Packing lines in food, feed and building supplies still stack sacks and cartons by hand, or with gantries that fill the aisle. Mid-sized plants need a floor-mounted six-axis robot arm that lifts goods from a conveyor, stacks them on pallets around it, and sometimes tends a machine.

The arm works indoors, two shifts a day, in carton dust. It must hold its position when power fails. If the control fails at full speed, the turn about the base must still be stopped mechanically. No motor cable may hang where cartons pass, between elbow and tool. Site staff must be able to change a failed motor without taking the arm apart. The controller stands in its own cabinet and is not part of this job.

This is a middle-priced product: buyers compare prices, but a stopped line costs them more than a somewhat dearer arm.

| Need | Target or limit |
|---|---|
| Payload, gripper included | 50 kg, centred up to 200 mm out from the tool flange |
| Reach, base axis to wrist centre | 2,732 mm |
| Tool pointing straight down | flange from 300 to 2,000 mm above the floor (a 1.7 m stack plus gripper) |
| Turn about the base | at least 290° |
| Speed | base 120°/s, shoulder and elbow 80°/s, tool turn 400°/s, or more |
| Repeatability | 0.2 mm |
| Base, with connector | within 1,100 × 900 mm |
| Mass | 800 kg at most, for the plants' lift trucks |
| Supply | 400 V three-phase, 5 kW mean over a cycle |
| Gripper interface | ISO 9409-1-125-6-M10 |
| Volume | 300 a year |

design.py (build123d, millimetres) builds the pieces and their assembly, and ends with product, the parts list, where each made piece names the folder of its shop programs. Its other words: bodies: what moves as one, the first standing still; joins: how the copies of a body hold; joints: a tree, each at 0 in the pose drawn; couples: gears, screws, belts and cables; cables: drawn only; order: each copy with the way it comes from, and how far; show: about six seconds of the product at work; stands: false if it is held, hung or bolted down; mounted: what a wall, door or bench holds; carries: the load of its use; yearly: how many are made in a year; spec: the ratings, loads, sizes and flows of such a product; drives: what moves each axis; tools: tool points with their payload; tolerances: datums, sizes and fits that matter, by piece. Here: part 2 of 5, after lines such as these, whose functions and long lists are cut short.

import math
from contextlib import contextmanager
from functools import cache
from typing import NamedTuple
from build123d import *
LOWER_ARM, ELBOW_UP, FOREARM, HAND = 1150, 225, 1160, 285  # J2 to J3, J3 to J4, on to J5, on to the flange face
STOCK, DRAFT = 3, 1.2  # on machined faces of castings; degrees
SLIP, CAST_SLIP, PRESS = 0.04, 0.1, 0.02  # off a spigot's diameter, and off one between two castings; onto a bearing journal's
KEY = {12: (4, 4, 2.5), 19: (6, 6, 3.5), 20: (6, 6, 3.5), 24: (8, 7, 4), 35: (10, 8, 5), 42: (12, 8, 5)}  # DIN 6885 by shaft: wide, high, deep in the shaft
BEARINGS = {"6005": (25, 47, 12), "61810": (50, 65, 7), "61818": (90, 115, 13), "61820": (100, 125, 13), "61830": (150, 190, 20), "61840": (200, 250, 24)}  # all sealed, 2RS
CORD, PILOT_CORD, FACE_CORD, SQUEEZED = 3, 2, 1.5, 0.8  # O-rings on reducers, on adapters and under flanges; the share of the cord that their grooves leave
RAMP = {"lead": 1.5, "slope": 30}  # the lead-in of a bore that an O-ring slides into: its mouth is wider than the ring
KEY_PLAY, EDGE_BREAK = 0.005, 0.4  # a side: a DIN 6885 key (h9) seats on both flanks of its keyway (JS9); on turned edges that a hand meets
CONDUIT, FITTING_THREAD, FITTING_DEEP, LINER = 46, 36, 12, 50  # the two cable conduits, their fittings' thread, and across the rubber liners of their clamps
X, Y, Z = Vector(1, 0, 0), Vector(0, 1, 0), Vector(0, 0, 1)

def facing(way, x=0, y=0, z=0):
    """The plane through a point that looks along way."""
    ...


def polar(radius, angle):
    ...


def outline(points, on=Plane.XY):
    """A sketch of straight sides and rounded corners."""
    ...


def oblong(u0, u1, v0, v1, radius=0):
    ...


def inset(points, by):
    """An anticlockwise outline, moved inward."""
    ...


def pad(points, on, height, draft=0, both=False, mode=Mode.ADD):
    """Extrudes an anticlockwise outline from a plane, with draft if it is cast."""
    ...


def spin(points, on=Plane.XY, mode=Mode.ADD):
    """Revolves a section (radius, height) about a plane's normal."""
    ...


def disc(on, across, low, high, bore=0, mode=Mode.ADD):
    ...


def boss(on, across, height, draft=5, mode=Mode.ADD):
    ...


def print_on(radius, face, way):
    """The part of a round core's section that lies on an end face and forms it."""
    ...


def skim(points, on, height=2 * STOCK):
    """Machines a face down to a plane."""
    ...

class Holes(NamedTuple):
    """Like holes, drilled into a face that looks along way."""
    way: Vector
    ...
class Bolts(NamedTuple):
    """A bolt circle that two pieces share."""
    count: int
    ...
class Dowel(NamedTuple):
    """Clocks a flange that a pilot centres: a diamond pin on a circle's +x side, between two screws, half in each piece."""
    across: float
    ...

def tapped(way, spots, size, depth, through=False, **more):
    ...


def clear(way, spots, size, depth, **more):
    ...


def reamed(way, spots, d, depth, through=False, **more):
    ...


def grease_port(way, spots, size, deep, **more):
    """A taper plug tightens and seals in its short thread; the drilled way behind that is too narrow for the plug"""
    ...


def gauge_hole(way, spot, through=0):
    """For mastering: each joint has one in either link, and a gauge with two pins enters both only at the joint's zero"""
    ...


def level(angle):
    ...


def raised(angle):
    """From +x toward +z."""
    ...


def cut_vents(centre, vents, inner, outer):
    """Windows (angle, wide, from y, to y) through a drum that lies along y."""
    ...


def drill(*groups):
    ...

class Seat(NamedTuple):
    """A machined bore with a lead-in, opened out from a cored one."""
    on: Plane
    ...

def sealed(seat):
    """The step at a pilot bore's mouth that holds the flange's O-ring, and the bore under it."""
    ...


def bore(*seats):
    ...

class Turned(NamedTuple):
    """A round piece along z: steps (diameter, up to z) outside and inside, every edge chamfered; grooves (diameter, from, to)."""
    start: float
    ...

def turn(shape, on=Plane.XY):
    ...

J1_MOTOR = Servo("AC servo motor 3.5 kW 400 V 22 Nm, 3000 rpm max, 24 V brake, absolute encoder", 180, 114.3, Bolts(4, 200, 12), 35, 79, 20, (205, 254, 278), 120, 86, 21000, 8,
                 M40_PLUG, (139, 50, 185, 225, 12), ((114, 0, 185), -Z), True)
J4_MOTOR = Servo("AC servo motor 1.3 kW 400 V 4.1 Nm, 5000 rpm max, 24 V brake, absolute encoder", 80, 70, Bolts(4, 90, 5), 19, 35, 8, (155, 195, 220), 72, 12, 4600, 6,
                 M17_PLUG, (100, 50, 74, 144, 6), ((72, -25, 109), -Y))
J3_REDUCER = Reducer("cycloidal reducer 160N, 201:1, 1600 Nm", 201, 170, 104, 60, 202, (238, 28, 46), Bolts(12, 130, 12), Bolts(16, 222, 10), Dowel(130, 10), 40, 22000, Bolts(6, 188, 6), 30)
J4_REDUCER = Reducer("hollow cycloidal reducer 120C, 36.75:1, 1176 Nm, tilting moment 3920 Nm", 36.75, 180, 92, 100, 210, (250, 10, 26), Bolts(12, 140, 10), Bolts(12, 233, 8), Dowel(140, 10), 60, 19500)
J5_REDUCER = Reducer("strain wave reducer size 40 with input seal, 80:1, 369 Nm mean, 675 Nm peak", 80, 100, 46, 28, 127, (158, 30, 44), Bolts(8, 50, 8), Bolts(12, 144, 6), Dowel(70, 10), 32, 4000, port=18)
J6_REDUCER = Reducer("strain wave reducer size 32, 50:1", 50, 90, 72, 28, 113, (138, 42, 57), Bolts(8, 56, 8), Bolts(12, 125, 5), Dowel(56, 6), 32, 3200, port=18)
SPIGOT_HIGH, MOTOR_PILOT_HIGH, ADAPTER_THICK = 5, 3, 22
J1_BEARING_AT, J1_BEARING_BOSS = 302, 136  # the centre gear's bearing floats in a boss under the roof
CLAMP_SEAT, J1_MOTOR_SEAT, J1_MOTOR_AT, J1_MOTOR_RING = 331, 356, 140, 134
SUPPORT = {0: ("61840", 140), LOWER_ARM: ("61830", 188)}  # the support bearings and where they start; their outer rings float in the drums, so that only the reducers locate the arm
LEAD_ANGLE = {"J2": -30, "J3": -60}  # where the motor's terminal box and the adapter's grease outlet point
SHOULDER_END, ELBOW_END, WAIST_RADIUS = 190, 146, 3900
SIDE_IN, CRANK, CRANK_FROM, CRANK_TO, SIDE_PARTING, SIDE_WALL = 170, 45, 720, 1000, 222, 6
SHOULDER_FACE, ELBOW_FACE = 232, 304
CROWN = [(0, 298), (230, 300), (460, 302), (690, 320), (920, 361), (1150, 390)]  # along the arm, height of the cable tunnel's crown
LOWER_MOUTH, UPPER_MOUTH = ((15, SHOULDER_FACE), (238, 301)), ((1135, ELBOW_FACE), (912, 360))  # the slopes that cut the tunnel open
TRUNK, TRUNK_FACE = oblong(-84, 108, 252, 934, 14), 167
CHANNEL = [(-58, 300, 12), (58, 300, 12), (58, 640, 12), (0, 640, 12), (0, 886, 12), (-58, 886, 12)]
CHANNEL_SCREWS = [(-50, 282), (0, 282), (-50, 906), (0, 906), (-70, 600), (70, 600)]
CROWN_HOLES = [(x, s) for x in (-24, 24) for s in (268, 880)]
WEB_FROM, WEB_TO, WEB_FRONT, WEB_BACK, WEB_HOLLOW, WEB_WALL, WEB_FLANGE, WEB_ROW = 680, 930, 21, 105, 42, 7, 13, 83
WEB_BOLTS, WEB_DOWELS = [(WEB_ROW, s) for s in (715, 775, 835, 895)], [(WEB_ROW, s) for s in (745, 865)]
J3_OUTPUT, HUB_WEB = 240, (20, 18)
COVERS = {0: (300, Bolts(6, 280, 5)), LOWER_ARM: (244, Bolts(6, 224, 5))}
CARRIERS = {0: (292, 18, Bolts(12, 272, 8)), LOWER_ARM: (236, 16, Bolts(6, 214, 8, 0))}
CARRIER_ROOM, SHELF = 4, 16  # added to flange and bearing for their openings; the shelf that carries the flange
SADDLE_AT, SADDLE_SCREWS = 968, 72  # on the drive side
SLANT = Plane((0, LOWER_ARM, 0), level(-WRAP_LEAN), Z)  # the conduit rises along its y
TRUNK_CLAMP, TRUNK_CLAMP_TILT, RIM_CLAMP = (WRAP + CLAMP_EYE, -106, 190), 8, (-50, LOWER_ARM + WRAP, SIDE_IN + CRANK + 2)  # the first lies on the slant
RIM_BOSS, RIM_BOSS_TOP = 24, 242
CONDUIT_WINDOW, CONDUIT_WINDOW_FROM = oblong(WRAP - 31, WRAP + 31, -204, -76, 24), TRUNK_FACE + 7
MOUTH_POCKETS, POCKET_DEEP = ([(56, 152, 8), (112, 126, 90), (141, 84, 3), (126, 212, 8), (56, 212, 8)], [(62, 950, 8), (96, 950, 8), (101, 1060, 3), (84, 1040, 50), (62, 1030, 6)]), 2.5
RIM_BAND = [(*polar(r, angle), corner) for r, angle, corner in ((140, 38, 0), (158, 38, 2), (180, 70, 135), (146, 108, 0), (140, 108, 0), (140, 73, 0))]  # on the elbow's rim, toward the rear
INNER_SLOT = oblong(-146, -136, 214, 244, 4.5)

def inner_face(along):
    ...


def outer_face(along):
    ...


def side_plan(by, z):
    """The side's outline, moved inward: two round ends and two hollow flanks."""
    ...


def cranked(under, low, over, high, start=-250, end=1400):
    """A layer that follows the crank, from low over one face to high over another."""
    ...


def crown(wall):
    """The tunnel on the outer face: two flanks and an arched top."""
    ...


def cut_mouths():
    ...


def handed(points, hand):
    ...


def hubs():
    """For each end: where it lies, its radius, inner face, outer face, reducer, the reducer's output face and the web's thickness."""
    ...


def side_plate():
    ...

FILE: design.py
@cache
def side_skin(hand):
    with BuildPart() as hood:
        add(crown(0))
        cut_mouths()
        for along, _, _, outer, *_ in hubs():
            boss(facing(Z, 0, along, outer - 1), COVERS[along][0] + 4, 90, -2, Mode.SUBTRACT)
    with BuildPart() as skin:
        add(side_plate())
        add(hood.part)
        pad(handed(inset(TRUNK, -2), hand), facing(Z, z=SIDE_PARTING - 2), TRUNK_FACE - STOCK - SIDE_PARTING + 2, 2)
        for along, _, _, outer, *_ in hubs():
            boss(facing(Z, 0, along, outer - 4), COVERS[along][0] + 2, STOCK + 4, 5)
        for high in (SIDE_IN + CRANK + 2 - SIDE_PARTING, ELBOW_FACE - 6 - SIDE_PARTING):
            pad(handed(RIM_BAND, hand), facing(Z, 0, LOWER_ARM, SIDE_PARTING), high, DRAFT)
        pad(handed(INNER_SLOT, hand), facing(Z, z=SIDE_IN - 1), 2.5, 20, mode=Mode.SUBTRACT)
        if hand < 0:
            seat = [tuple(SLANT.from_local_coords((TRUNK_CLAMP[0], TRUNK_CLAMP[1] + by)))[:2] for by in (16, -22)]
            pad([(-TRUNK[0][0], TRUNK[2][1] - 20), (-TRUNK[0][0], seat[0][1] - 8, 4), (*seat[0], 3), seat[1]], facing(Z, z=SIDE_PARTING - 2), CONDUIT_WINDOW_FROM - SIDE_PARTING, DRAFT)
            for end in (RIM_CLAMP[2], RIM_BOSS_TOP):
                pad(oblong(-RIM_BOSS / 2, RIM_BOSS / 2, -RIM_BOSS / 2 - 6, RIM_BOSS / 2, 10), facing(Z, *RIM_CLAMP[:2], SIDE_PARTING), end - SIDE_PARTING, DRAFT)
    return skin.part


def mouth_pockets(wider, low, high):
    """Beside the conduit, in the floor of the tunnel's two mouths."""
    with BuildPart(mode=Mode.PRIVATE) as pockets:
        for points in MOUTH_POCKETS:
            for s in (-1, 1):
                pad(handed(inset(points, -wider) if wider else points, s), facing(Z, z=SIDE_IN), ELBOW_FACE - SIDE_IN + 10)
        add(cranked(outer_face, low, outer_face, high), mode=Mode.INTERSECT)
    return pockets.part


@cache
def side_rooms(hand):
    """The box section with its tunnel and openings, and the two dished hubs"""
    with BuildPart() as tunnel:
        add(crown(SIDE_WALL))
        cut_mouths()
        for (s0, z0), (s1, z1) in (LOWER_MOUTH, UPPER_MOUTH):  # blunt lips
            slope = Plane((0, s0, z0), X, (0, z0 - z1, s1 - s0))
            extrude(max(crown(2.5).intersect(Face.make_rect(500, 700, slope)).faces(), key=lambda face: face.area), 8, dir=Z, both=True)
        add(cranked(inner_face, 0, outer_face, 0), mode=Mode.SUBTRACT)
        for along, _, _, outer, *_ in hubs():
            boss(facing(Z, 0, along, outer - 4), COVERS[along][0] + 2, STOCK + 4, 5, Mode.SUBTRACT)
        if hand > 0:
            pad(oblong(-50, 50, SADDLE_AT - 12, SADDLE_AT + 12, 5), facing(Z, z=ELBOW_FACE - 14), 14 + STOCK, mode=Mode.SUBTRACT)
        add(mouth_pockets(0, -POCKET_DEEP, 1))
    with BuildPart() as floor:
        extrude(side_plan(32, SIDE_IN), 150, dir=Z)
        add(cranked(outer_face, -20, outer_face, 2, 222, 925), mode=Mode.INTERSECT)
    with BuildPart() as box:
        extrude(side_plan(SIDE_WALL + 1, SIDE_IN), 150, dir=Z)
        add(cranked(inner_face, SIDE_WALL, outer_face, -SIDE_WALL), mode=Mode.INTERSECT)
        for along, radius, *_ in hubs():
            disc(facing(Z, 0, along), 2 * radius, SIDE_IN, 320, mode=Mode.SUBTRACT)
        pad(handed(oblong(-76, 38, 700, 924, 10), hand), facing(Z, z=TRUNK_FACE + SIDE_WALL + 3), 50)
        pad(handed(oblong(WEB_ROW - 16, 160, WEB_FROM + 14, WEB_TO - 14, 10), hand), facing(Z, z=SIDE_IN), 29, mode=Mode.SUBTRACT)
        for x, along in CHANNEL_SCREWS:
            disc(facing(Z, hand * x, along), 18, SIDE_IN, TRUNK_FACE + 13, mode=Mode.SUBTRACT)
        pad(handed(CHANNEL, hand), facing(Z, z=TRUNK_FACE - 10), 30)
        pad(oblong(-62, 62, 196, 244, 18), facing(Z, z=SIDE_IN - 8), 22)
        if hand < 0:
            pad(CONDUIT_WINDOW, SLANT.offset(CONDUIT_WINDOW_FROM), SIDE_PARTING + 8 - CONDUIT_WINDOW_FROM)
        add(mouth_pockets(5, -SIDE_WALL - POCKET_DEEP, 0), mode=Mode.SUBTRACT)
        add([floor.part, tunnel.part])
    dishes = []
    for along, radius, inner, outer, reducer, output, web in hubs():
        rim, roof, cover = radius - SIDE_WALL - 2, outer - SIDE_WALL - 1, COVERS[along][1].across / 2
        with BuildPart() as dish:
            if hand > 0:
                hub, hole, well = reducer.carrier / 2 + 2, reducer.spigot / 2 - STOCK, reducer.output_bolts.across / 2 + 14
                spin([(0, inner - 8), (rim, inner - 8), (rim, roof, 5), (cover + 9, roof), (cover + 7, roof - 7), (hub + 8, roof - 7), (hub, output - STOCK), (hole, output - STOCK), (hole, output + web + STOCK),
                      (well - STOCK, output + web + STOCK), (well - STOCK, outer + 8), (0, outer + 8)], facing(Z, 0, along))
            else:
                seat = carrier_seat(along)
                well, hole, shelf = seat.d / 2, seat.cored / 2, outer - seat.depth
                spin([(0, inner - 12), (rim, inner - 12), (rim, roof, 4), (well + 7, roof, 3), (well + 7, shelf - SHELF, 5), (hole, shelf - SHELF), (hole, shelf + STOCK), (well - STOCK, shelf + STOCK),
                      (well - STOCK, outer + 8), (0, outer + 8)], facing(Z, 0, along))
        dishes.append(dish.part)
    return box.part, *dishes


def carrier_seat(along):
    across, thick, _ = CARRIERS[along]
    return Seat(facing(Z, 0, along, outer_face(along)), across + CARRIER_ROOM, thick, BEARINGS[SUPPORT[along][0]][1] + CARRIER_ROOM, 0.5)


def side_seats(hand):
    """Those bored from the inner face, and those from the outer face."""
    if hand < 0:
        return [], [carrier_seat(along) for along in CARRIERS]
    return ([Seat(facing(-Z, 0, along, output), reducer.spigot, web + STOCK, reducer.spigot - 2 * STOCK) for along, _, _, _, reducer, output, web in hubs()],
            [Seat(facing(Z, 0, along, outer), reducer.output_bolts.across + 28, outer - output - web, reducer.spigot - 2 * STOCK) for along, _, _, outer, reducer, output, web in hubs()])


def side_holes(hand):
    def inner(spots):
        return [(hand * x, along, TRUNK_FACE) for x, along in spots]

    def crown_top(along):
        return next(z0 + (z1 - z0) * (along - s0) / (s1 - s0) for (s0, z0), (s1, z1) in zip(CROWN, CROWN[1:]) if along <= s1)

    holes = {"web": tapped(-Z, inner(WEB_BOLTS), 10, 20), "dowels": reamed(-Z, inner(WEB_DOWELS), 10, 13), "channel": tapped(-Z, inner(CHANNEL_SCREWS), 5, 13, True),
             "crown": tapped(Z, [(x, along, crown_top(along) + 1) for x, along in CROWN_HOLES], 8, 15, True)}
    if hand > 0:
        holes["saddle"] = tapped(Z, [(x * SADDLE_SCREWS / 2, SADDLE_AT, ELBOW_FACE) for x in (-1, 1)], 6, 19, True)
    for along, _, _, outer, reducer, output, web in hubs():
        if hand > 0:
            holes["cover", along] = COVERS[along][1].tapped(facing(Z, 0, along, outer), 9)
            holes["hub", along] = reducer.output_bolts.clear(facing(Z, 0, along, output + web), web)
            holes["dowel", along] = reducer.dowel.hole(facing(Z, 0, along, output + web), web)
        else:
            holes["hub", along] = CARRIERS[along][2].tapped(facing(Z, 0, along, outer - CARRIERS[along][1]), SHELF, through=True)
    return holes


CONDUIT_CLAMP_TAPS = tapped(-SLANT.x_dir, [SLANT.from_local_coords(TRUNK_CLAMP)], 10, 12, above=1), tapped(-Z, [RIM_CLAMP], 10, 12, above=1)


def edge_holes(hand):
    """In the rims: the gauge's on the drive side; and the conduit clamps' on the support side."""
    rim = [tapped(level(angle), [level(angle) * SHOULDER_END + Z * (SIDE_PARTING - 10)], 6, 10, True) for angle in (-101, -79)]
    if hand < 0:
        return [*rim, *CONDUIT_CLAMP_TAPS]
    return [*rim, gauge_hole(-Y, (0, -SHOULDER_END, SIDE_IN + 22), 9), gauge_hole(-X, (-ELBOW_END, LOWER_ARM, SIDE_IN + CRANK + 22), 9)]


def arm_side(hand):
    with BuildPart() as side:
        add(side_skin(hand))
        for room in side_rooms(hand):
            add(room, mode=Mode.SUBTRACT)
        pad(handed(inset(TRUNK, -4), hand), facing(Z, z=TRUNK_FACE), -2 * STOCK, mode=Mode.SUBTRACT)
        for along, _, _, outer, reducer, output, _ in hubs():
            disc(facing(Z, 0, along, outer), COVERS[along][0] + 2, 0, STOCK + 0.5, mode=Mode.SUBTRACT)
            if hand > 0:
                disc(facing(-Z, 0, along, output), reducer.carrier + 10, 0, 2 * STOCK, mode=Mode.SUBTRACT)
        if hand > 0:
            skim(oblong(-51, 51, SADDLE_AT - 13, SADDLE_AT + 13), facing(Z, z=ELBOW_FACE), STOCK + 0.5)
        bore(*sum(side_seats(hand), []))
        drill(*side_holes(hand).values(), *edge_holes(hand))
    return side.part


def make_drive_side():
    return arm_side(1)


def make_support_side():
    return arm_side(-1)


# The cross web lies in the lower arm's frame: x to the rear, y across, z along the arm.
WEB_INSIDE, WEB_MIDDLE, WEB_WINDOWS = TRUNK_FACE - WEB_FLANGE, (WEB_FROM + WEB_TO) / 2, (60, 70)  # two lightening holes
WEB_BAR, WEB_BAR_HIGH = oblong(60, 150, WEB_TO - 42, WEB_TO - 28, 6), 4  # one on each side of its front
WEB_FRONT_HOLES = Holes(-X, [Vector(WEB_FRONT + 18, y, WEB_TO - 54) for y in (-110, 110)], 6, 18)
WEB_HOLES = {s: clear(Y * s, [(x, s * TRUNK_FACE, along) for x, along in WEB_BOLTS], 10, WEB_FLANGE) for s in (-1, 1)}
WEB_DOWEL_HOLES = {s: reamed(Y * s, [(x, s * TRUNK_FACE, along) for x, along in WEB_DOWELS], 10, WEB_FLANGE, True) for s in (-1, 1)}


def cut_hollow(wall):
    """The web's front sweeps from one side to the other."""
    radius = ((TRUNK_FACE - 6) ** 2 + WEB_HOLLOW ** 2) / (2 * WEB_HOLLOW)
    disc(facing(Z, WEB_FRONT + WEB_HOLLOW - radius), 2 * (radius + wall), WEB_FROM - 1, WEB_TO + 1, mode=Mode.SUBTRACT)


@cache
def web_skin():
    with BuildPart() as skin:
        pad(oblong(-TRUNK_FACE - 4, TRUNK_FACE + 4, WEB_FROM, WEB_TO, 5), Plane.YZ.offset(WEB_BACK + STOCK), WEB_FRONT - WEB_BACK - STOCK, DRAFT)
        with BuildPart(mode=Mode.PRIVATE) as bars:
            for s in (-1, 1):
                pad(handed(WEB_BAR, s), Plane.YZ.offset(WEB_FRONT + WEB_HOLLOW), -WEB_HOLLOW, 2)
            cut_hollow(-WEB_BAR_HIGH)
        cut_hollow(0)
        add(bars.part)
        for s in (-1, 1):
            pad([(WEB_FRONT - 1, s * (TRUNK_FACE - 4)), (WEB_FRONT + 7, s * (TRUNK_FACE + 4)), (WEB_FRONT - 1, s * (TRUNK_FACE + 4))], facing(Z, z=WEB_FROM - 1), WEB_TO - WEB_FROM + 2, mode=Mode.SUBTRACT)
    return skin.part


@cache
def web_room():
    with BuildPart() as room:
        pad(oblong(2 - WEB_INSIDE, WEB_INSIDE - 2, WEB_FROM + 9, WEB_TO - 9, 10), Plane.YZ.offset(WEB_FRONT), WEB_BACK - WEB_FRONT + 8)
        cut_hollow(WEB_WALL)
        for y in (-WEB_WINDOWS[0], WEB_WINDOWS[0]):
            disc(facing(X, WEB_FRONT, y, WEB_MIDDLE), WEB_WINDOWS[1], 0, WEB_BACK - WEB_FRONT)
    return room.part


def make_cross_web():
    with BuildPart() as web:
        add(web_skin())
        add(web_room(), mode=Mode.SUBTRACT)
        skim(oblong(-TRUNK_FACE - 6, TRUNK_FACE + 6, WEB_FROM - 1, WEB_TO + 1), Plane.YZ.offset(WEB_BACK))
        pad(oblong(-WEB_INSIDE, WEB_INSIDE, WEB_FROM + 10, WEB_TO - 10, 9), Plane.YZ.offset(WEB_ROW - 11), 40, mode=Mode.SUBTRACT)
        for s in (-1, 1):
            pad(oblong(WEB_FRONT - 1, WEB_BACK + 1, WEB_FROM - 1, WEB_TO + 1), Plane.XZ.offset(s * TRUNK_FACE), s * 6, mode=Mode.SUBTRACT)
        drill(*WEB_HOLES.values(), *WEB_DOWEL_HOLES.values(), WEB_FRONT_HOLES)
    return web.part


COVER_THICK, COVER_RELIEF, COVER_LAND, COVER_RECESS = 6, 2.5, 20, 1.5
# The far cover of the elbow has a boss for the far conduit's fitting, on the J3 axis
INLET_BOSS, INLET_RELIEF, INLET_UNDER = 66, 44, 3
INLET_TAP = tapped(Z, [(0, 0, INLET_UNDER + FITTING_DEEP)], FITTING_THREAD, FITTING_DEEP, True)


def cover_holes(along):
    return COVERS[along][1].clear(facing(Z, z=COVER_THICK), COVER_THICK, countersink=11.4)


@cache
def round_cover_skin(along, inlet=False):
    r = COVERS[along][0] / 2
    with BuildPart() as skin:
        spin([(0, -STOCK), (r - 0.2, -STOCK), (r, COVER_RECESS), (r - 0.2, COVER_THICK, 1.5), (0, COVER_THICK)])
        if along:
            boss(facing(Z, z=COVER_THICK - 1), 2 * r - 42, COVER_RELIEF + 1, 40)
        if inlet:
            boss(facing(Z, z=COVER_THICK), INLET_BOSS, INLET_TAP.spots[0].Z + STOCK - COVER_THICK, 20)
        for k in range(0 if along else 3):
            lens = []
            for by, z in ((0, COVER_THICK - 1), (2, COVER_THICK + COVER_RELIEF)):
                tips = [Vector(104, s * (76 - 2 * by), z) for s in (-1, 1)]
                lens.append(Face(Wire([Edge.make_three_point_arc(tips[0], (131 - by, 0, z), tips[1]), Edge.make_three_point_arc(tips[1], (58 + by, 0, z), tips[0])])))
            loft([Rot(0, 0, 120 * k + 120) * face for face in lens], ruled=True)
    return skin.part


@cache
def round_cover_room(along):
    with BuildPart() as room:
        boss(facing(Z, z=-STOCK - 1), COVERS[along][0] - 2 * COVER_LAND, STOCK + 1 + COVER_RECESS, 30)
    return room.part


def round_cover(along, inlet=False):
    with BuildPart() as cover:
        add(round_cover_skin(along, inlet))
        add(round_cover_room(along), mode=Mode.SUBTRACT)
        disc(facing(-Z), COVERS[along][0] + 4, 0, 2 * STOCK, mode=Mode.SUBTRACT)
        drill(cover_holes(along))
        if inlet:
            disc(facing(Z, *INLET_TAP.spots[0]), INLET_BOSS, 0, 2 * STOCK, mode=Mode.SUBTRACT)
            disc(Plane.XY, INLET_RELIEF, 0, INLET_UNDER, mode=Mode.SUBTRACT)
            drill(INLET_TAP)
    return cover.part


def make_shoulder_cover():
    return round_cover(0)


def make_elbow_cover():
    return round_cover(LOWER_ARM)


def make_inlet_cover():
    return round_cover(LOWER_ARM, inlet=True)


# ---------------------------------------------------------------- elbow: J3 at the origin, the forearm toward -x
ELBOW_DRUM, ELBOW_DRUM_END, ELBOW_SEAMS = 114, 211, (-85, 145)
ELBOW_FLARE, FLARE_FROM, FLARE_TO = 126, 158, 170  # round the J3 reducer's flange, behind the arm's rim
BARREL, BARREL_FRONT, BARREL_BACK, ELBOW_WALL = 131, -109.5, 60, 10
EAR, EAR_IN = 116, 101
EAR_SIDE = [(-106, 0), (96, 0), (96, 62, 30), (42, 175), (-109, 175), (-109, 140, 40), (-94, 80, 100)]
J3_CASE_SEAT = J3_OUTPUT - J3_REDUCER.flange[2]
J4_OUTPUT = -120
J4_CASE_SEAT = J4_OUTPUT + J4_REDUCER.flange[2]
MOTOR_PLATE_PILOT, MOTOR_PLATE_SCREWS = 214, [polar(119, up + a) for up in (90, 270) for a in (-28, 28)]
GREASE_BOSSES, GREASE_TOP = (-52, 18), ELBOW_UP + BARREL + 7
J3_VENTS = [(22, 70, -70, 70), (-28, 64, -70, 70)]  # at the rear, for the motor's air
EAR_RIB, EAR_RIB_OUT = [(-98, 30), (-84, 30), (-80, 80, 100), (-95, 140, 40), (-95, 200), (-106, 200), (-106, 140, 40), (-91, 80, 100)], 127  # up each ear's front edge, into the barrel
BARREL_PADS, BARREL_PAD_HIGH = (oblong(-76, -26, 182, 212, 3), oblong(-40, 10, 314, 322, 3)), 1.5  # on the near side


def forearm_plane(way, x=0):
    return facing(way, x, 0, ELBOW_UP)


ELBOW_J3_SEATS = [Seat(facing(-Y, y=-ELBOW_DRUM_END), J3_REDUCER.flange[0] + 2, ELBOW_DRUM_END - J3_CASE_SEAT, J3_REDUCER.body - 2 * STOCK, 0.5),
                  Seat(facing(-Y, y=-J3_CASE_SEAT), J3_REDUCER.body, 35, J3_REDUCER.body - 2 * STOCK, **RAMP)]
ELBOW_BEARING_SEAT = Seat(facing(Y, y=ELBOW_DRUM_END), BEARINGS["61830"][1] + SLIP, 28, BEARINGS["61830"][1] - 2 * STOCK)
ELBOW_J4_SEATS = [Seat(forearm_plane(-X, BARREL_FRONT), J4_REDUCER.flange[0] + 1, J4_CASE_SEAT - BARREL_FRONT, J4_REDUCER.body - 2 * STOCK),
                  Seat(forearm_plane(-X, J4_CASE_SEAT), J4_REDUCER.body, 31, J4_REDUCER.body - 2 * STOCK, **RAMP)]
ELBOW_PLATE_SEAT = Seat(forearm_plane(X, BARREL_BACK), MOTOR_PLATE_PILOT, 25, MOTOR_PLATE_PILOT - 2 * STOCK)
ELBOW_J3_TAPS = J3_REDUCER.case_bolts.tapped(ELBOW_J3_SEATS[1].on, 25)
ELBOW_J4_TAPS = J4_REDUCER.case_bolts.tapped(ELBOW_J4_SEATS[1].on, 21)
ELBOW_DOWELS = J3_REDUCER.case_dowel.hole(ELBOW_J3_SEATS[1].on), J4_REDUCER.case_dowel.hole(ELBOW_J4_SEATS[1].on)
ELBOW_PLATE_TAPS = tapped(X, [(BARREL_BACK, y, ELBOW_UP + z) for y, z in MOTOR_PLATE_SCREWS], 8, 17)
ELBOW_GREASE_TAPS = grease_port(Z, [(x, 0, GREASE_TOP) for x in GREASE_BOSSES], 10, 19)
ELBOW_DRUM_TAPS = [tapped(raised(180 - angle), [raised(180 - angle) * ELBOW_DRUM + Y * y], size, 15, True) for angle, y, size in ((0, -55, 6), (-14, -55, 6), (-40, 40, 8), (0, -135, 8), (20, 156, 8), (-10, 156, 8), (-40, 156, 8))]
ELBOW_OUTLET_WAY = Holes(raised(LEAD_ANGLE["J3"]), [raised(LEAD_ANGLE["J3"]) * ELBOW_DRUM + Y * (J3_REDUCER.length + ADAPTER_THICK / 2 - J3_OUTPUT)], 16, 13)  # to the J3 adapter's grease plug
ELBOW_GAUGE = gauge_hole(-X, (-ELBOW_FLARE, 8 - ELBOW_DRUM_END, 0), 7)


def elbow_drum():
    lean, (near, far), end = math.tan(math.radians(1)), ELBOW_SEAMS, ELBOW_DRUM_END + STOCK
    return [(0, -end), (ELBOW_FLARE, -end), (ELBOW_FLARE + lean * (end - FLARE_TO), -FLARE_TO), (ELBOW_DRUM, -FLARE_FROM), (ELBOW_DRUM, near - 0.5), (ELBOW_DRUM + lean * near, near), (ELBOW_DRUM, 0),
            (ELBOW_DRUM - lean * far, far), (ELBOW_DRUM - 2 - lean * far, far + 0.5), (ELBOW_DRUM - 2 - lean * end, end), (0, end)]


def elbow_barrel():
    return oblong(0, BARREL, BARREL_FRONT - STOCK, BARREL_BACK + STOCK)


@cache
def elbow_skin():
    with BuildPart() as pads:
        for points in BARREL_PADS:
            pad(points, Plane.XZ.offset(BARREL / 2), BARREL / 2 + 2 * BARREL_PAD_HIGH, DRAFT)
        disc(forearm_plane(X), 2 * (BARREL + BARREL_PAD_HIGH), BARREL_FRONT, BARREL_BACK, mode=Mode.INTERSECT)
    with BuildPart() as skin:
        pad(EAR_SIDE, Plane.XZ, EAR, DRAFT, both=True)
        for s in (-1, 1):
            pad(EAR_RIB, Plane.XZ.offset(s * (EAR - 4)), s * (EAR_RIB_OUT - EAR + 4), 3)
        spin(elbow_drum(), facing(Y))
        spin(elbow_barrel(), forearm_plane(X))
        add(pads.part)
        for x in GREASE_BOSSES:
            spin([(0, -20), (17, -20), (14, STOCK - 1), (0, STOCK)], facing(Z, x, 0, GREASE_TOP))
    return skin.part


@cache
def elbow_rooms():
    """In the drum, in the barrel, and between the ears before and behind the web"""
    with BuildPart() as drum:
        lip, seat, bearing, wall, end = ELBOW_J3_SEATS[0].d / 2 - STOCK, ELBOW_J3_SEATS[1].cored / 2, ELBOW_BEARING_SEAT.cored / 2, ELBOW_DRUM - ELBOW_WALL, ELBOW_DRUM_END
        spin([(0, -end - 10), (lip, -end - 10), (lip, -J3_CASE_SEAT - STOCK), (seat, -J3_CASE_SEAT - STOCK), (seat, 33 - J3_CASE_SEAT), (wall - 0.5, 35 - J3_CASE_SEAT, 2), (wall - 0.5, 0),
              (wall - 5, end - 29, 3), (bearing, end - 27), (bearing, end + 10), (0, end + 10)], facing(Y))
        cut_vents((0, 0, 0), J3_VENTS, 80, ELBOW_DRUM + 4)
    with BuildPart() as barrel:
        lip, seat, flange, wall = ELBOW_J4_SEATS[0].d / 2 - STOCK, ELBOW_J4_SEATS[1].cored / 2, ELBOW_PLATE_SEAT.cored / 2, BARREL - ELBOW_WALL
        spin([*print_on(BARREL + 1, BARREL_FRONT - STOCK, -1), (lip, BARREL_FRONT - STOCK), (lip, J4_CASE_SEAT - STOCK), (seat, J4_CASE_SEAT - STOCK), (seat, J4_CASE_SEAT + 30), (wall, J4_CASE_SEAT + 30, 5),
              (wall, BARREL_BACK - 24, 5), (flange, BARREL_BACK - 24), (flange, BARREL_BACK + STOCK), *print_on(BARREL + 1, BARREL_BACK + STOCK, 1)], forearm_plane(X))
        disc(facing(Y), 2 * ELBOW_DRUM - 1, -BARREL, BARREL, mode=Mode.SUBTRACT)
    gaps = []
    for side in ([(-112, -4), (-72, -4), (-72, 70), (-88, 110), (-88, 180), (-112, 180)], [(-58, -4), (104, -4), (104, 180), (-58, 180)]):
        with BuildPart() as gap:
            pad(side, Plane.XZ, EAR_IN, both=True)
            spin(elbow_drum(), facing(Y), Mode.SUBTRACT)
            spin(elbow_barrel(), forearm_plane(X), Mode.SUBTRACT)
        gaps.append(gap.part)
    return drum.part, barrel.part, *gaps


def make_elbow_housing():
    with BuildPart() as housing:
        add(elbow_skin())
        for room in elbow_rooms():
            add(room, mode=Mode.SUBTRACT)
        for seat, across in ((ELBOW_J3_SEATS[0], ELBOW_FLARE), (ELBOW_BEARING_SEAT, ELBOW_DRUM), (ELBOW_J4_SEATS[0], BARREL), (ELBOW_PLATE_SEAT, BARREL)):
            disc(seat.on, 2 * across + 1, 0, STOCK + 0.5, mode=Mode.SUBTRACT)
        for x in GREASE_BOSSES:
            disc(facing(Z, x, 0, GREASE_TOP), 36, 0, 2 * STOCK, mode=Mode.SUBTRACT)
        bore(*ELBOW_J3_SEATS, ELBOW_BEARING_SEAT, *ELBOW_J4_SEATS, *sealed(ELBOW_PLATE_SEAT))
        drill(ELBOW_J3_TAPS, ELBOW_J4_TAPS, ELBOW_PLATE_TAPS, ELBOW_GREASE_TAPS, *ELBOW_DRUM_TAPS, *ELBOW_DOWELS, ELBOW_OUTLET_WAY, ELBOW_GAUGE)
    return housing.part


# The motor housing closes the barrel: z runs rearward from the barrel's back face, y is up.
MOTOR_FACE, HOUSING_LONG, HOUSING_WALL, HOUSING_SPIGOT = 18, 83, 6, 4
HOUSING_BOX = [(-119, -84, 22), (119, -84, 22), (119, 92, 40), (-119, 92, 40)]
J4_MOTOR_AT, J4_TUBE, J4_SEAL = polar(75, 205), 40, (52, 7)  # the motor stands beside the tube that leads the wrist's cables through J4
GLAND_FACE, GLAND_UP, GLAND_BACK = 123, 22, 51
HOUSING_FLOOR = inset(HOUSING_BOX, HOUSING_WALL + 2.5)
HOUSING_MOTOR_SEAT = Seat(facing(Z, *J4_MOTOR_AT, MOTOR_FACE), J4_MOTOR.pilot, MOTOR_PILOT_HIGH + 2, 38, 0.5)
HOUSING_PINION_WAY = Seat(HOUSING_MOTOR_SEAT.on.offset(-HOUSING_MOTOR_SEAT.depth), 44, MOTOR_FACE + HOUSING_SPIGOT - HOUSING_MOTOR_SEAT.depth, 38, 0)
HOUSING_SEAL_SEAT = Seat(facing(Z, z=MOTOR_FACE), *J4_SEAL, J4_TUBE)
HOUSING_BEARING_SEAT = Seat(facing(-Z, z=-HOUSING_SPIGOT), BEARINGS["61810"][1] + SLIP, BEARINGS["61810"][2] + 1, J4_TUBE)  # the J4 gear's bearing floats in it
HOUSING_TUBE_WAY = Seat(HOUSING_BEARING_SEAT.on.offset(-HOUSING_BEARING_SEAT.depth), J4_TUBE + 2 * STOCK, MOTOR_FACE + HOUSING_SPIGOT - HOUSING_BEARING_SEAT.depth, J4_TUBE, 0)
HOUSING_MOTOR_TAPS = J4_MOTOR.bolts.tapped(HOUSING_MOTOR_SEAT.on, 10)
HOUSING_HOLES = clear(Z, [(x, y, MOTOR_FACE + STOCK) for x, y in MOTOR_PLATE_SCREWS], 8, MOTOR_FACE + STOCK, counterbore=(16, STOCK))
HOUSING_GLAND_TAP = tapped(-X, [(-GLAND_FACE, GLAND_UP, GLAND_BACK)], FITTING_THREAD, 13, True)
HOUSING_SIDE_TAP = tapped(-X, [(HOUSING_BOX[0][0], GLAND_UP + 39, GLAND_BACK - 12)], 8, 13, True)
# A clamp with a grommet shuts the J4 tube and holds the wrist's leads clear of it. A lid on spacers covers the housing, and what drips past the motor drains below
LEAD_CLAMP_SCREWS, LID_SCREWS = [(0, -37), (0, 37)], [(92, -58), (88, 62), (-20, 70), (-8, -62)]
HOUSING_FLOOR_TAPS = tapped(Z, [(x, y, MOTOR_FACE) for x, y in LEAD_CLAMP_SCREWS + LID_SCREWS], 5, 10)
HOUSING_DRAIN = Holes(-Y, [Vector(20, HOUSING_BOX[0][1], MOTOR_FACE + STOCK + 5)], 8, HOUSING_WALL + 3)


@cache
def motor_housing_skin():
    top = MOTOR_FACE + STOCK
    with BuildPart() as skin:
        spin([(0, -HOUSING_SPIGOT - STOCK), (MOTOR_PLATE_PILOT / 2 + 2.5, -HOUSING_SPIGOT - STOCK), (MOTOR_PLATE_PILOT / 2 + STOCK, -STOCK), (BARREL - 0.3, -STOCK), (BARREL, 0), (BARREL - 0.5, top, 6), (0, top)])
        for high in (HOUSING_LONG, -STOCK):
            pad(HOUSING_BOX, Plane.XY, high, DRAFT)
        pad([(GLAND_UP - 32, 0), (GLAND_UP + 32, 0), (GLAND_UP + 30, GLAND_BACK + 30, 29), (GLAND_UP - 30, GLAND_BACK + 30, 29)], Plane.YZ.offset(-105), 100 - GLAND_FACE)
        pad([(-GLAND_FACE - 2, HOUSING_LONG), (-GLAND_FACE - 9, HOUSING_LONG), (-GLAND_FACE - 9, top), (-GLAND_FACE - 3.5, top)], Plane.XZ, 60, both=True, mode=Mode.SUBTRACT)
        pad(inset(HOUSING_BOX, HOUSING_WALL + 2), facing(Z, z=top), HOUSING_LONG, -DRAFT, mode=Mode.SUBTRACT)
        for seat in (HOUSING_MOTOR_SEAT, HOUSING_SEAL_SEAT):
            spin([(0, -10), (seat.cored / 2 + 0.4, -10), (seat.cored / 2, 0), (seat.cored / 2 + 0.8, top + 1), (0, top + 1)], seat.on.offset(-MOTOR_FACE), Mode.SUBTRACT)
    return skin.part


def make_motor_housing():
    pilot = (MOTOR_PLATE_PILOT - CAST_SLIP) / 2
    with BuildPart() as housing:
        add(motor_housing_skin())
        spin([(0, -HOUSING_SPIGOT), (0, -10), (BARREL + 8, -10), (BARREL + 8, 0), (pilot, 0), (pilot, 0.5 - HOUSING_SPIGOT), (pilot - 0.5, -HOUSING_SPIGOT)], mode=Mode.SUBTRACT)
        skim(HOUSING_FLOOR, facing(Z, z=MOTOR_FACE))
        pad(oblong(GLAND_UP - 36, GLAND_UP + 36, MOTOR_FACE + STOCK, HOUSING_LONG), Plane.YZ.offset(-GLAND_FACE), -6, mode=Mode.SUBTRACT)
        bore(*sealed(HOUSING_MOTOR_SEAT), HOUSING_PINION_WAY, HOUSING_SEAL_SEAT, HOUSING_BEARING_SEAT, HOUSING_TUBE_WAY)
        drill(HOUSING_MOTOR_TAPS, HOUSING_HOLES, HOUSING_GLAND_TAP, HOUSING_SIDE_TAP, HOUSING_FLOOR_TAPS, HOUSING_DRAIN)
    return housing.part


# ---------------------------------------------------------------- forearm: z runs forward from its root face
FORK_LONG, ROOT_AT = 500, -150
TUBE_LONG = FOREARM - FORK_LONG + ROOT_AT
TUBE_ROOT, TUBE_TIP, TUBE_WALL, ROOT_FLANGE, ROOT_THICK, TIP_THICK = 85, 82, 6, 202, 15, 16
ROOT_BOLTS, ROOT_PILOT, TIP_BOLTS, TIP_PILOT, TIP_BORE, TUBE_SPIGOT = Bolts(12, 186, 8), 168, Bolts(10, 124, 8), 104, 90, 5
ROOT_DOWEL, TIP_DOWEL, TIP_SEAT = Dowel(ROOT_BOLTS.across, 6), Dowel(TIP_BOLTS.across, 6), 144  # the tip's screws bear on a turned face inside
NAME_RECESS, NAME_DEEP = oblong(-29, -11, 354, 495, 3), 1  # on the near side
FOREARM_ROOT_HOLES = ROOT_BOLTS.clear(facing(Z, z=ROOT_THICK), ROOT_THICK)
FOREARM_TIP_HOLES = TIP_BOLTS.clear(facing(Z, z=TUBE_LONG), TIP_THICK)
FOREARM_DOWELS = ROOT_DOWEL.hole(facing(-Z), onward=0), TIP_DOWEL.hole(facing(Z, z=TUBE_LONG), onward=0)


def forearm_cast_ends():
    """Root and tip with their stock, from the pilot's end to the rim."""
    root, tip = ROOT_PILOT / 2 + STOCK, TIP_PILOT / 2 + STOCK
    return [(root, -TUBE_SPIGOT - STOCK), (root, -STOCK), (ROOT_FLANGE / 2 + STOCK, -STOCK)], [(tip, TUBE_LONG + TUBE_SPIGOT + STOCK), (tip, TUBE_LONG + STOCK), (TUBE_TIP, TUBE_LONG + STOCK)]


@cache
def forearm_skin():
    root, tip = forearm_cast_ends()
    with BuildPart() as recess:
        pad(NAME_RECESS, Plane.YZ.offset(10 - TUBE_TIP), -20, -DRAFT)
        spin([(0, ROOT_THICK), (TUBE_ROOT - NAME_DEEP, ROOT_THICK), (TUBE_TIP - NAME_DEEP, TUBE_LONG), (0, TUBE_LONG)], mode=Mode.SUBTRACT)
    with BuildPart() as skin:
        spin([(0, root[0][1]), *root, (root[-1][0], ROOT_THICK + 1.5), (TUBE_ROOT, ROOT_THICK + 4.5), *tip[::-1], (0, tip[0][1])])
        add(recess.part, mode=Mode.SUBTRACT)
    return skin.part


@cache
def forearm_room():
    (root, tip), wall = forearm_cast_ends(), TUBE_ROOT - TUBE_WALL
    with BuildPart() as room:
        spin([*print_on(*root[-1], -1), *root[1::-1], (wall - 1, root[0][1]), (wall - 1, 30), (wall - 0.3, 50), (TUBE_TIP - TUBE_WALL, TUBE_LONG - TIP_THICK - STOCK, 2), (TIP_BORE / 2, TUBE_LONG - TIP_THICK - STOCK),
              (TIP_BORE / 2, tip[0][1]), *tip[:2], *print_on(*tip[-1], 1)])
    return room.part


def forearm_ends():
    """The turned faces of root and tip, from the bore outward."""
    root, tip, flange, top = (ROOT_PILOT - CAST_SLIP) / 2, (TIP_PILOT - CAST_SLIP) / 2, ROOT_FLANGE / 2, TUBE_LONG + TUBE_SPIGOT
    return ([(TUBE_ROOT - 12, -TUBE_SPIGOT), (root - 0.5, -TUBE_SPIGOT), (root, 0.5 - TUBE_SPIGOT), (root, 0), (flange - 0.5, 0), (flange, 0.5), (flange, ROOT_THICK - EDGE_BREAK), (flange - EDGE_BREAK, ROOT_THICK),
             (TUBE_ROOT + 0.2, ROOT_THICK), (TUBE_ROOT + 0.2, ROOT_THICK + 5)],
            [(TIP_BORE / 2 - 4, top), (tip - 0.5, top), (tip, top - 0.5), (tip, TUBE_LONG), (TUBE_TIP - 1, TUBE_LONG), (TUBE_TIP + 1, TUBE_LONG - 2)])


def make_forearm():
    root, tip = forearm_ends()
    with BuildPart() as forearm:
        add(forearm_skin())
        add(forearm_room(), mode=Mode.SUBTRACT)
        spin([*root, (ROOT_FLANGE, root[-1][1]), (ROOT_FLANGE, -20), (root[0][0], -20)], mode=Mode.SUBTRACT)
        spin([*tip, (tip[-1][0], TUBE_LONG + 20), (tip[0][0], TUBE_LONG + 20)], mode=Mode.SUBTRACT)
        disc(facing(-Z, z=TUBE_LONG - TIP_THICK), TIP_SEAT, 0, 2 * STOCK, mode=Mode.SUBTRACT)
        drill(FOREARM_ROOT_HOLES, FOREARM_TIP_HOLES, *FOREARM_DOWELS)
    return forearm.part

# ---------------------------------------------------------------- wrist: J5 at the origin, the flange toward -x
OVAL, OVAL_LONG, FORK_FACE, FORK_GAP, FORK_SLOT, FORK_WALL = 92, 240, 118, 66, 100, 7
BELT_ROOM, BELT_FLOOR = 81, 92
CARTRIDGE, CARTRIDGE_FROM, CARTRIDGE_FACE, CARTRIDGE_TO, CARTRIDGE_BOLTS = 68, 50, 92, 104, Bolts(4, 82, 5)
J5_OUTPUT, TRUNNION_BEARING_AT = 54, 73
J5_CASE_SEAT = J5_OUTPUT + J5_REDUCER.flange[1]
# The J5 and J6 motors lie across the fork, and drive through a toothed belt under each cover: J5 on the far side, J6 on the near side
BELT_PITCH, BELT_WIDE, BELT_AT, PULLEY_TEETH, BELTS = 5, 15, 107, (32, 48), {1: 710, -1: 525}  # HTD 5M
MOUNT, MOUNT_THICK, MOUNT_SCREWS, MOUNT_TRAVEL = oblong(-42, 42, -64, 64, 22), 8, [(x, y) for x in (-24, 24) for y in (-54, 54)], 3  # each motor's plate slides to tension its belt
MOTOR_WINDOW = [(-44, -42, 8), (44, -42, 8), (44, 42, 8), (16, 42, 4), (16, 66, 6), (-16, 66, 6), (-16, 42, 4), (-44, 42, 8)]
OVAL_SCREWS = [(x, s * (OVAL - 5.5)) for x in (OVAL_LONG / 6, OVAL_LONG * 5 / 6) for s in (-1, 1)] + [(x + u, v) for x, a in ((0, 180), (OVAL_LONG, 0)) for u, v in (polar(OVAL - 5.5, a + 36), polar(OVAL - 5.5, a - 36))]
FRAME, FRAME_WIDE = oblong(385, 465, -38, 38, 8), 5
HATCH, HATCH_FLOOR = oblong(125, 265, -47, 47, 12), 90  # the lower hatch leads to the J5 motor's plug, the upper to J6's
HATCH_WAY, HATCH_SCREWS = oblong(137, 253, -35, 35, 12), [(x, y) for x in (145, 195, 245) for y in (-41, 41)]


def oval(radius):
    return oblong(-radius, OVAL_LONG + radius, -radius, radius, radius)


def pitch_circle(teeth):
    return teeth * BELT_PITCH / math.pi


def motor_at(side):
    """From the J5 axis to a motor's, as its belt's length gives it."""
    small, large = map(pitch_circle, PULLEY_TEETH)
    spans = BELTS[side] - math.pi * (small + large) / 2
    return (spans + math.sqrt(spans ** 2 - 2 * (large - small) ** 2)) / 4


def belt_floor(side, x=0):
    return facing(Y * side, x, side * BELT_FLOOR)


FORK_TIP_SEAT = Seat(facing(X, FORK_LONG), TIP_PILOT, 30, TIP_PILOT - 2 * STOCK)
FORK_J5_SEATS = [Seat(belt_floor(1), J5_REDUCER.flange[0] + 1, BELT_FLOOR - J5_CASE_SEAT, J5_REDUCER.body - 2 * STOCK, 0), Seat(facing(Y, y=J5_CASE_SEAT), J5_REDUCER.body, J5_CASE_SEAT - FORK_GAP, J5_REDUCER.body - 2 * STOCK, **RAMP)]
FORK_TRUNNION_SEAT = Seat(belt_floor(-1), BEARINGS["61820"][1] - PRESS, BELT_FLOOR - TRUNNION_BEARING_AT + 2, 114)
FORK_TIP_TAPS = TIP_BOLTS.tapped(FORK_TIP_SEAT.on, 21)
FORK_J5_TAPS = J5_REDUCER.case_bolts.tapped(FORK_J5_SEATS[1].on, 13)
FORK_DOWELS = TIP_DOWEL.hole(FORK_TIP_SEAT.on), J5_REDUCER.case_dowel.hole(FORK_J5_SEATS[1].on)
FORK_COVER_TAPS = {s: tapped(Y * s, [(x, s * FORK_FACE, z) for x, z in OVAL_SCREWS], 4, 10) for s in (-1, 1)}
FORK_MOUNT_TAPS = {s: tapped(Y * s, [belt_floor(s, motor_at(s)).from_local_coords(spot) for spot in MOUNT_SCREWS], 5, 13) for s in (-1, 1)}
FORK_HATCH_TAPS = {s: tapped(Z * s, [(x, y, s * HATCH_FLOOR) for x, y in HATCH_SCREWS], 3, 8, True) for s in (-1, 1)}
FORK_GAUGE = gauge_hole(-Z, (0, -FORK_GAP - 13, -OVAL - 1))


@cache
def fork_skin():
    lean = math.tan(math.radians(DRAFT))
    with BuildPart() as frames:
        pad(FRAME, Plane.XZ, TUBE_TIP + 5, 0.6, both=True)
        for s in (-1, 1):
            pad(inset(FRAME, FRAME_WIDE), Plane.XZ.offset(s * (TUBE_TIP + 6)), -s * 30, 2, mode=Mode.SUBTRACT)
        disc(facing(X), 4 * TUBE_TIP, FRAME[0][0] - 2, FORK_LONG, 2 * TUBE_TIP + 5, Mode.SUBTRACT)
    with BuildPart() as skin:
        spin([(0, OVAL_LONG), (OVAL - 3, OVAL_LONG), (OVAL - 3, OVAL_LONG + 60, 200), (TUBE_TIP, FORK_LONG - 125, 200), (TUBE_TIP, FORK_LONG + STOCK), (0, FORK_LONG + STOCK)], facing(X))
        add(frames.part)
        pad(oval(OVAL + lean * FORK_FACE), Plane.XZ, FORK_FACE + STOCK, DRAFT, both=True)
        for s in (-1, 1):
            pad(oval(BELT_ROOM + 0.3), Plane.XZ.offset(s * (BELT_FLOOR + STOCK)), s * 30, -DRAFT, mode=Mode.SUBTRACT)
    return skin.part


@cache
def fork_rooms():
    """The slot for the hand, and the motors' room with its windows and the neck behind it"""
    with BuildPart() as slot:
        pad([(-OVAL - 8, -FORK_GAP), (FORK_SLOT, -FORK_GAP, 10), (FORK_SLOT, FORK_GAP, 10), (-OVAL - 8, FORK_GAP)], Plane.XY, OVAL + 8, both=True)
        disc(facing(Y), FORK_J5_SEATS[1].cored, 0, BELT_FLOOR + 8)
        disc(facing(-Y), FORK_TRUNNION_SEAT.cored, 0, BELT_FLOOR + 8)
    with BuildPart() as case:
        inner, front, neck_in, flange_in = OVAL - 9, FORK_SLOT + FORK_WALL + 1, TUBE_TIP - FORK_WALL, FORK_TIP_SEAT.cored / 2
        spin([(0, OVAL_LONG), (neck_in, OVAL_LONG), (neck_in, FORK_LONG - 30, 6), (flange_in, FORK_LONG - 28), (flange_in, FORK_LONG + STOCK), *print_on(TUBE_TIP, FORK_LONG + STOCK, 1)], facing(X))
        pad([(front, -inner, 8), (OVAL_LONG + inner, -inner, inner), (OVAL_LONG + inner, inner, inner), (front, inner, 8)], Plane.XZ, BELT_FLOOR - FORK_WALL - 1, both=True)
        pad(HATCH_WAY, Plane.XY, OVAL + 10, both=True)
        for s in (-1, 1):
            pad(MOTOR_WINDOW, belt_floor(s, motor_at(s)).offset(8), -20)
            for spot in FORK_MOUNT_TAPS[s].spots:
                disc(facing(Y * s, *spot), 15, -19, 0, mode=Mode.SUBTRACT)
    return slot.part, case.part


def make_fork():
    with BuildPart() as fork:
        add(fork_skin())
        for room in fork_rooms():
            add(room, mode=Mode.SUBTRACT)
        for s in (-1, 1):
            pad(oval(OVAL + 4), Plane.XZ.offset(s * FORK_FACE), s * 2 * STOCK, mode=Mode.SUBTRACT)
            pad(oval(BELT_ROOM), Plane.XZ.offset(s * BELT_FLOOR), s * 2 * STOCK, mode=Mode.SUBTRACT)
            pad(HATCH, facing(Z, z=s * HATCH_FLOOR), s * 8, mode=Mode.SUBTRACT)
        disc(FORK_TIP_SEAT.on, 2 * TUBE_TIP + 2, 0, 2 * STOCK, mode=Mode.SUBTRACT)
        bore(FORK_TIP_SEAT, *FORK_J5_SEATS, FORK_TRUNNION_SEAT)
        drill(FORK_TIP_TAPS, FORK_J5_TAPS, *FORK_DOWELS, *FORK_COVER_TAPS.values(), *FORK_MOUNT_TAPS.values(), *FORK_HATCH_TAPS.values(), FORK_GAUGE)
    return fork.part


OVAL_RIM, OVAL_SLOPE, OVAL_TOP, OVAL_HIGH, OVAL_WALL = 8, 76, 56, 22, 4
OVAL_HOLES = clear(Z, [(x, y, OVAL_RIM) for x, y in OVAL_SCREWS], 4, OVAL_RIM, countersink=9.2)


@cache
def oval_cover_skin():
    levels = [(OVAL, -STOCK), (OVAL - 0.3, OVAL_RIM - 0.6), (OVAL - 0.9, OVAL_RIM)]
    with BuildPart() as skin:
        loft([outline(oval(r), facing(Z, z=z)) for r, z in levels], ruled=True)
        loft([outline(oval(r), facing(Z, z=z)) for r, z in ((OVAL_SLOPE + 1.5, OVAL_RIM - 1), (OVAL_TOP + 1.5, OVAL_HIGH - 0.6), (OVAL_TOP, OVAL_HIGH))], ruled=True)
    return skin.part


@cache
def oval_cover_room():
    with BuildPart() as room:
        loft([outline(oval(r), facing(Z, z=z)) for r, z in ((OVAL_SLOPE - 1, -STOCK - 10), (OVAL_SLOPE, -STOCK), (OVAL_SLOPE - 2, OVAL_RIM - 4), (OVAL_TOP - 1, OVAL_HIGH - OVAL_WALL))], ruled=True)
    return room.part


def make_oval_cover():
    with BuildPart() as cover:
        add(oval_cover_skin())
        add(oval_cover_room(), mode=Mode.SUBTRACT)
        skim(oval(OVAL + 2), facing(-Z))
        drill(OVAL_HOLES)
    return cover.part


KNUCKLE, KNUCKLE_WIDE, HAND_BARREL, HAND_BACK, HAND_FRONT, SHROUD_FRONT = 80, 62, 95, 110, 165, 240
POINTER, POINTER_OUT = oblong(-HAND_BACK - 4, 12 - HAND_BACK, -2, 6, 3), 88  # on the near side, before the fork's end
J6_OUTPUT = HAND_FRONT + J6_REDUCER.flange[2]
HAND_WEB, TRUNNION_BOLTS, SHROUD_BOLTS = 12, Bolts(6, 84, 5), Bolts(6, 164, 6)
HAND_TRUNNION_SEAT = Seat(facing(-Y, y=-KNUCKLE_WIDE), CARTRIDGE, 19, CARTRIDGE - 2 * STOCK, 0.5)
HAND_J5_SEATS = [Seat(facing(Y, y=KNUCKLE_WIDE), J5_REDUCER.body + 3, KNUCKLE_WIDE - J5_OUTPUT, 0, 0), Seat(facing(Y, y=J5_OUTPUT), J5_REDUCER.spigot, HAND_WEB + STOCK, 0, 0.5)]
HAND_GROOVE = 86, 94, SQUEEZED * CORD  # inside, outside, deep: an O-ring seals the J5 reducer's face round its screws, pilot and dowel
HAND_J6_SEAT = Seat(facing(-X, -HAND_FRONT), J6_REDUCER.body, 21, J6_REDUCER.body - 2 * STOCK, **RAMP)
HAND_CARTRIDGE_SEAT = Seat(facing(-X, -CARTRIDGE_FACE), CARTRIDGE, 45, CARTRIDGE - 2 * STOCK, 0.5)
HAND_J5_HOLES = J5_REDUCER.output_bolts.clear(facing(-Y, y=J5_OUTPUT - HAND_WEB - STOCK), HAND_WEB + STOCK, counterbore=(16, STOCK))
HAND_TRUNNION_TAPS = TRUNNION_BOLTS.tapped(HAND_TRUNNION_SEAT.on, 12)
HAND_J6_TAPS = J6_REDUCER.case_bolts.tapped(HAND_J6_SEAT.on, 12)
HAND_SHROUD_TAPS = SHROUD_BOLTS.tapped(HAND_J6_SEAT.on, 14)
HAND_CARTRIDGE_TAPS = CARTRIDGE_BOLTS.tapped(HAND_CARTRIDGE_SEAT.on, 12)
HAND_DOWELS = J5_REDUCER.dowel.hole(HAND_J5_SEATS[1].on, HAND_WEB + STOCK), J6_REDUCER.case_dowel.hole(HAND_J6_SEAT.on)
# Grease: inlet and drain of the mitre gears' case, which the J5 reducer shares through its open port, and the outlet of the J6 reducer's room
HAND_GREASE_TAPS = [*(grease_port(Z * s, [(-20, 0, s * KNUCKLE)], 10, 21) for s in (-1, 1)), grease_port(Z, [(30 - HAND_FRONT, 0, HAND_BARREL)], 10, 18)]
HAND_GAUGE = gauge_hole(-Z, (0, 10 - KNUCKLE_WIDE, 1 - KNUCKLE))


@cache
def hand_skin():
    with BuildPart() as skin:
        pad([(-HAND_BACK - 10, -KNUCKLE + 8), (-HAND_BACK + 30, -KNUCKLE, 60), (KNUCKLE, -KNUCKLE, KNUCKLE), (KNUCKLE, KNUCKLE, KNUCKLE), (-HAND_BACK + 30, KNUCKLE, 60), (-HAND_BACK - 10, KNUCKLE - 8)], Plane.XZ, KNUCKLE_WIDE, DRAFT, both=True)
        spin([(0, HAND_BACK - 6), (HAND_BARREL - 3, HAND_BACK, 4), (HAND_BARREL - 3, HAND_BACK + 12), (HAND_BARREL, HAND_BACK + 14), (HAND_BARREL, HAND_FRONT + STOCK), (0, HAND_FRONT + STOCK)], facing(-X))
        boss(facing(-Y, y=1 - KNUCKLE_WIDE), 112, STOCK + 1, 10)
        pad(POINTER, Plane.XZ.offset(KNUCKLE_WIDE - 2), POINTER_OUT - KNUCKLE_WIDE + 2, DRAFT)
        boss(facing(-Y, y=KNUCKLE_WIDE + 1), HAND_J5_SEATS[0].d - 5, KNUCKLE_WIDE + 1 - J5_OUTPUT - STOCK, 10, Mode.SUBTRACT)
    return skin.part


@cache
def hand_room():
    """The mitre gears' case and the room behind the J6 reducer"""
    with BuildPart() as room:
        pad([(-48, -60, 10), (66, -60, 58), (66, 60, 58), (-48, 60, 10)], Plane.XZ.offset(KNUCKLE_WIDE - 18), 18 - KNUCKLE_WIDE - J5_OUTPUT + HAND_WEB + STOCK)
        disc(facing(-Y), HAND_TRUNNION_SEAT.cored, 0, KNUCKLE_WIDE + 10)
        bore_in, pilot_in = HAND_CARTRIDGE_SEAT.cored / 2, HAND_J6_SEAT.cored / 2
        spin([(0, 40), (bore_in, 40), (bore_in, CARTRIDGE_FACE + STOCK), (51, CARTRIDGE_FACE + STOCK), (53, HAND_BACK + 6), (HAND_BARREL - 11, HAND_BACK + 9, 5), (HAND_BARREL - 9, HAND_FRONT - 21, 5), (pilot_in, HAND_FRONT - 20), (pilot_in, HAND_FRONT + STOCK),
              *print_on(HAND_BARREL, HAND_FRONT + STOCK, 1)], facing(-X))
        pad(oblong(-42, 37, -68, 68, 7), Plane.YZ.offset(-CARTRIDGE_FACE - STOCK), CARTRIDGE_FACE - HAND_BACK - 10)
        for s in (-1, 1):
            pad(oblong(-42, 37, *sorted((s * 53, s * 68)), 7), Plane.YZ.offset(-34), 34 - HAND_BACK)
        boss(facing(-Z, *HAND_GREASE_TAPS[-1].spots[0]), 24, 15, mode=Mode.SUBTRACT)
    return room.part


def make_hand():
    with BuildPart() as hand:
        add(hand_skin())
        add(hand_room(), mode=Mode.SUBTRACT)
        disc(HAND_J6_SEAT.on, 2 * HAND_BARREL + 2, 0, 2 * STOCK, mode=Mode.SUBTRACT)
        disc(HAND_TRUNNION_SEAT.on, 116, 0, 2 * STOCK, mode=Mode.SUBTRACT)
        disc(HAND_CARTRIDGE_SEAT.on, 100, 0, 2 * STOCK, mode=Mode.SUBTRACT)
        bore(HAND_TRUNNION_SEAT, *HAND_J5_SEATS, HAND_J6_SEAT, HAND_CARTRIDGE_SEAT)
        disc(HAND_J5_SEATS[1].on, HAND_GROOVE[1], -HAND_GROOVE[2], 0, HAND_GROOVE[0], Mode.SUBTRACT)
        drill(HAND_J5_HOLES, HAND_TRUNNION_TAPS, HAND_J6_TAPS, HAND_SHROUD_TAPS, HAND_CARTRIDGE_TAPS, *HAND_DOWELS, *HAND_GREASE_TAPS, HAND_GAUGE)
    return hand.part


# ---------------------------------------------------------------- gears, shafts and other turned pieces but for ring, shroud and flange
BACKLASH = 0.1


class Gear(NamedTuple):
    module: float
    teeth: int
    blank: Turned
    face: tuple
    keyed: int = 0  # the shaft's diameter
    holes: Holes = None


def keyway(shaft):
    """In a hub: its width, and its floor from the axis."""
    wide, high, deep = KEY[shaft]
    return wide, shaft / 2 + high - deep + 0.2


def cut_keyway(shaft, start, end):
    wide, to = keyway(shaft)
    pad(oblong(0, to, -wide / 2, wide / 2), facing(Z, z=start), end - start, mode=Mode.SUBTRACT)


def tip(module, teeth):
    return module * (teeth + 2)


def flank(module, teeth, backlash):
    """Radius and half angle of a 20 degree involute tooth: at the root, and at three places of its flank."""
    pitch = module * teeth / 2
    base, root = pitch * math.cos(math.radians(20)), pitch - 1.25 * module

    def involute(r):
        angle = math.acos(min(base / r, 1))
        return math.tan(angle) - angle

    low, high = max(base, root), pitch + module
    return [(r, math.degrees((math.pi * module / 2 - backlash) / (2 * pitch) + involute(pitch) - involute(r))) for r in (root, low, 0.55 * low + 0.45 * high, high)]


def tooth_edges(points, turn_by=0):
    """One tooth, from root to root."""
    up, down = ([Vector(*polar(r, turn_by + s * a)) for r, a in points] for s in (-1, 1))
    edges = [Edge.make_three_point_arc(*up[1:]), Edge.make_line(up[3], down[3]), Edge.make_three_point_arc(*down[:0:-1])]
    if points[1][0] - points[0][0] > 0.01:
        edges = [Edge.make_line(up[0], up[1]), *edges, Edge.make_line(down[1], down[0])]
    return edges


def spur_gear(gear):
    points, edges, step = flank(gear.module, gear.teeth, BACKLASH), [], 360 / gear.teeth
    for k in range(gear.teeth):
        edges += [*tooth_edges(points, k * step), Edge.make_line(polar(points[0][0], k * step + points[0][1]), polar(points[0][0], (k + 1) * step - points[0][1]))]
    with BuildPart() as wheel:
        turn(gear.blank._replace(outside=[(d + 0.01 * (d == tip(gear.module, gear.teeth)), z) for d, z in gear.blank.outside]))
        extrude(Plane.XY.offset(gear.blank.start - 1) * Face(Wire(edges)), gear.blank.end - gear.blank.start + 2, dir=Z, mode=Mode.INTERSECT)
        if gear.keyed:
            cut_keyway(gear.keyed, gear.blank.start, gear.blank.end)
        if gear.holes:
            drill(gear.holes)
    return wheel.part


def pinion(module, teeth, shaft, hub, length, wide):
    return Gear(module, teeth, Turned(0, [(hub, length - wide), (tip(module, teeth), length)], [(shaft + 0.01, length)], lead=0.3), (length - wide, length), shaft)


MOTOR_SHOULDER = 5
J1_GEAR_BOLTS, J4_GEAR_BOLTS = Bolts(6, 114, 6), Bolts(6, 72, 5)
J1_GEAR_AT, J4_GEAR_AT, J4_GEAR_WIDE = 276, 42, 12
J4_BEARING_AT = BARREL_BACK - HOUSING_SPIGOT - J4_GEAR_AT
J1_GEAR_WIDE, J1_GEAR_LONG = 24, J1_BEARING_AT + BEARINGS["61818"][2] - J1_GEAR_AT
J1_GEAR = Gear(2.5, 87, Turned(0, [(tip(2.5, 87), J1_GEAR_WIDE), (97, J1_BEARING_AT - J1_GEAR_AT), (BEARINGS["61818"][0] + PRESS / 2, J1_GEAR_LONG)], [(96, 6), (80, J1_GEAR_LONG)], lead=0.3),
               (0, J1_GEAR_WIDE), holes=J1_GEAR_BOLTS.clear(facing(Z, z=J1_GEAR_WIDE), J1_GEAR_WIDE, counterbore=(11, 12)))
J4_GEAR = Gear(1.5, 76, Turned(0, [(tip(1.5, 76), J4_GEAR_WIDE), (54, J4_BEARING_AT), (BEARINGS["61810"][0] + PRESS / 2, J4_BEARING_AT + BEARINGS["61810"][2])], [(54, 6), (J4_TUBE + 3, J4_BEARING_AT + BEARINGS["61810"][2])], lead=0.3),
               (0, J4_GEAR_WIDE), holes=J4_GEAR_BOLTS.clear(facing(Z, z=J4_GEAR_WIDE), J4_GEAR_WIDE, counterbore=(10, 5.5)))
J1_PINION = pinion(2.5, 25, J1_MOTOR.shaft, 52, J1_MOTOR_SEAT - MOTOR_SHOULDER - J1_GEAR_AT + 1, 26)
J4_PINION = pinion(1.5, 24, J4_MOTOR.shaft, 31, BARREL_BACK + MOTOR_FACE - MOTOR_SHOULDER - J4_GEAR_AT, J4_GEAR_WIDE + 2)  # its teeth lie on the motor's shaft


def make_j1_gear():
    return spur_gear(J1_GEAR)


def make_j4_gear():
    return spur_gear(J4_GEAR)


def make_j1_pinion():
    return spur_gear(J1_PINION)


def make_j4_pinion():
    return spur_gear(J4_PINION)
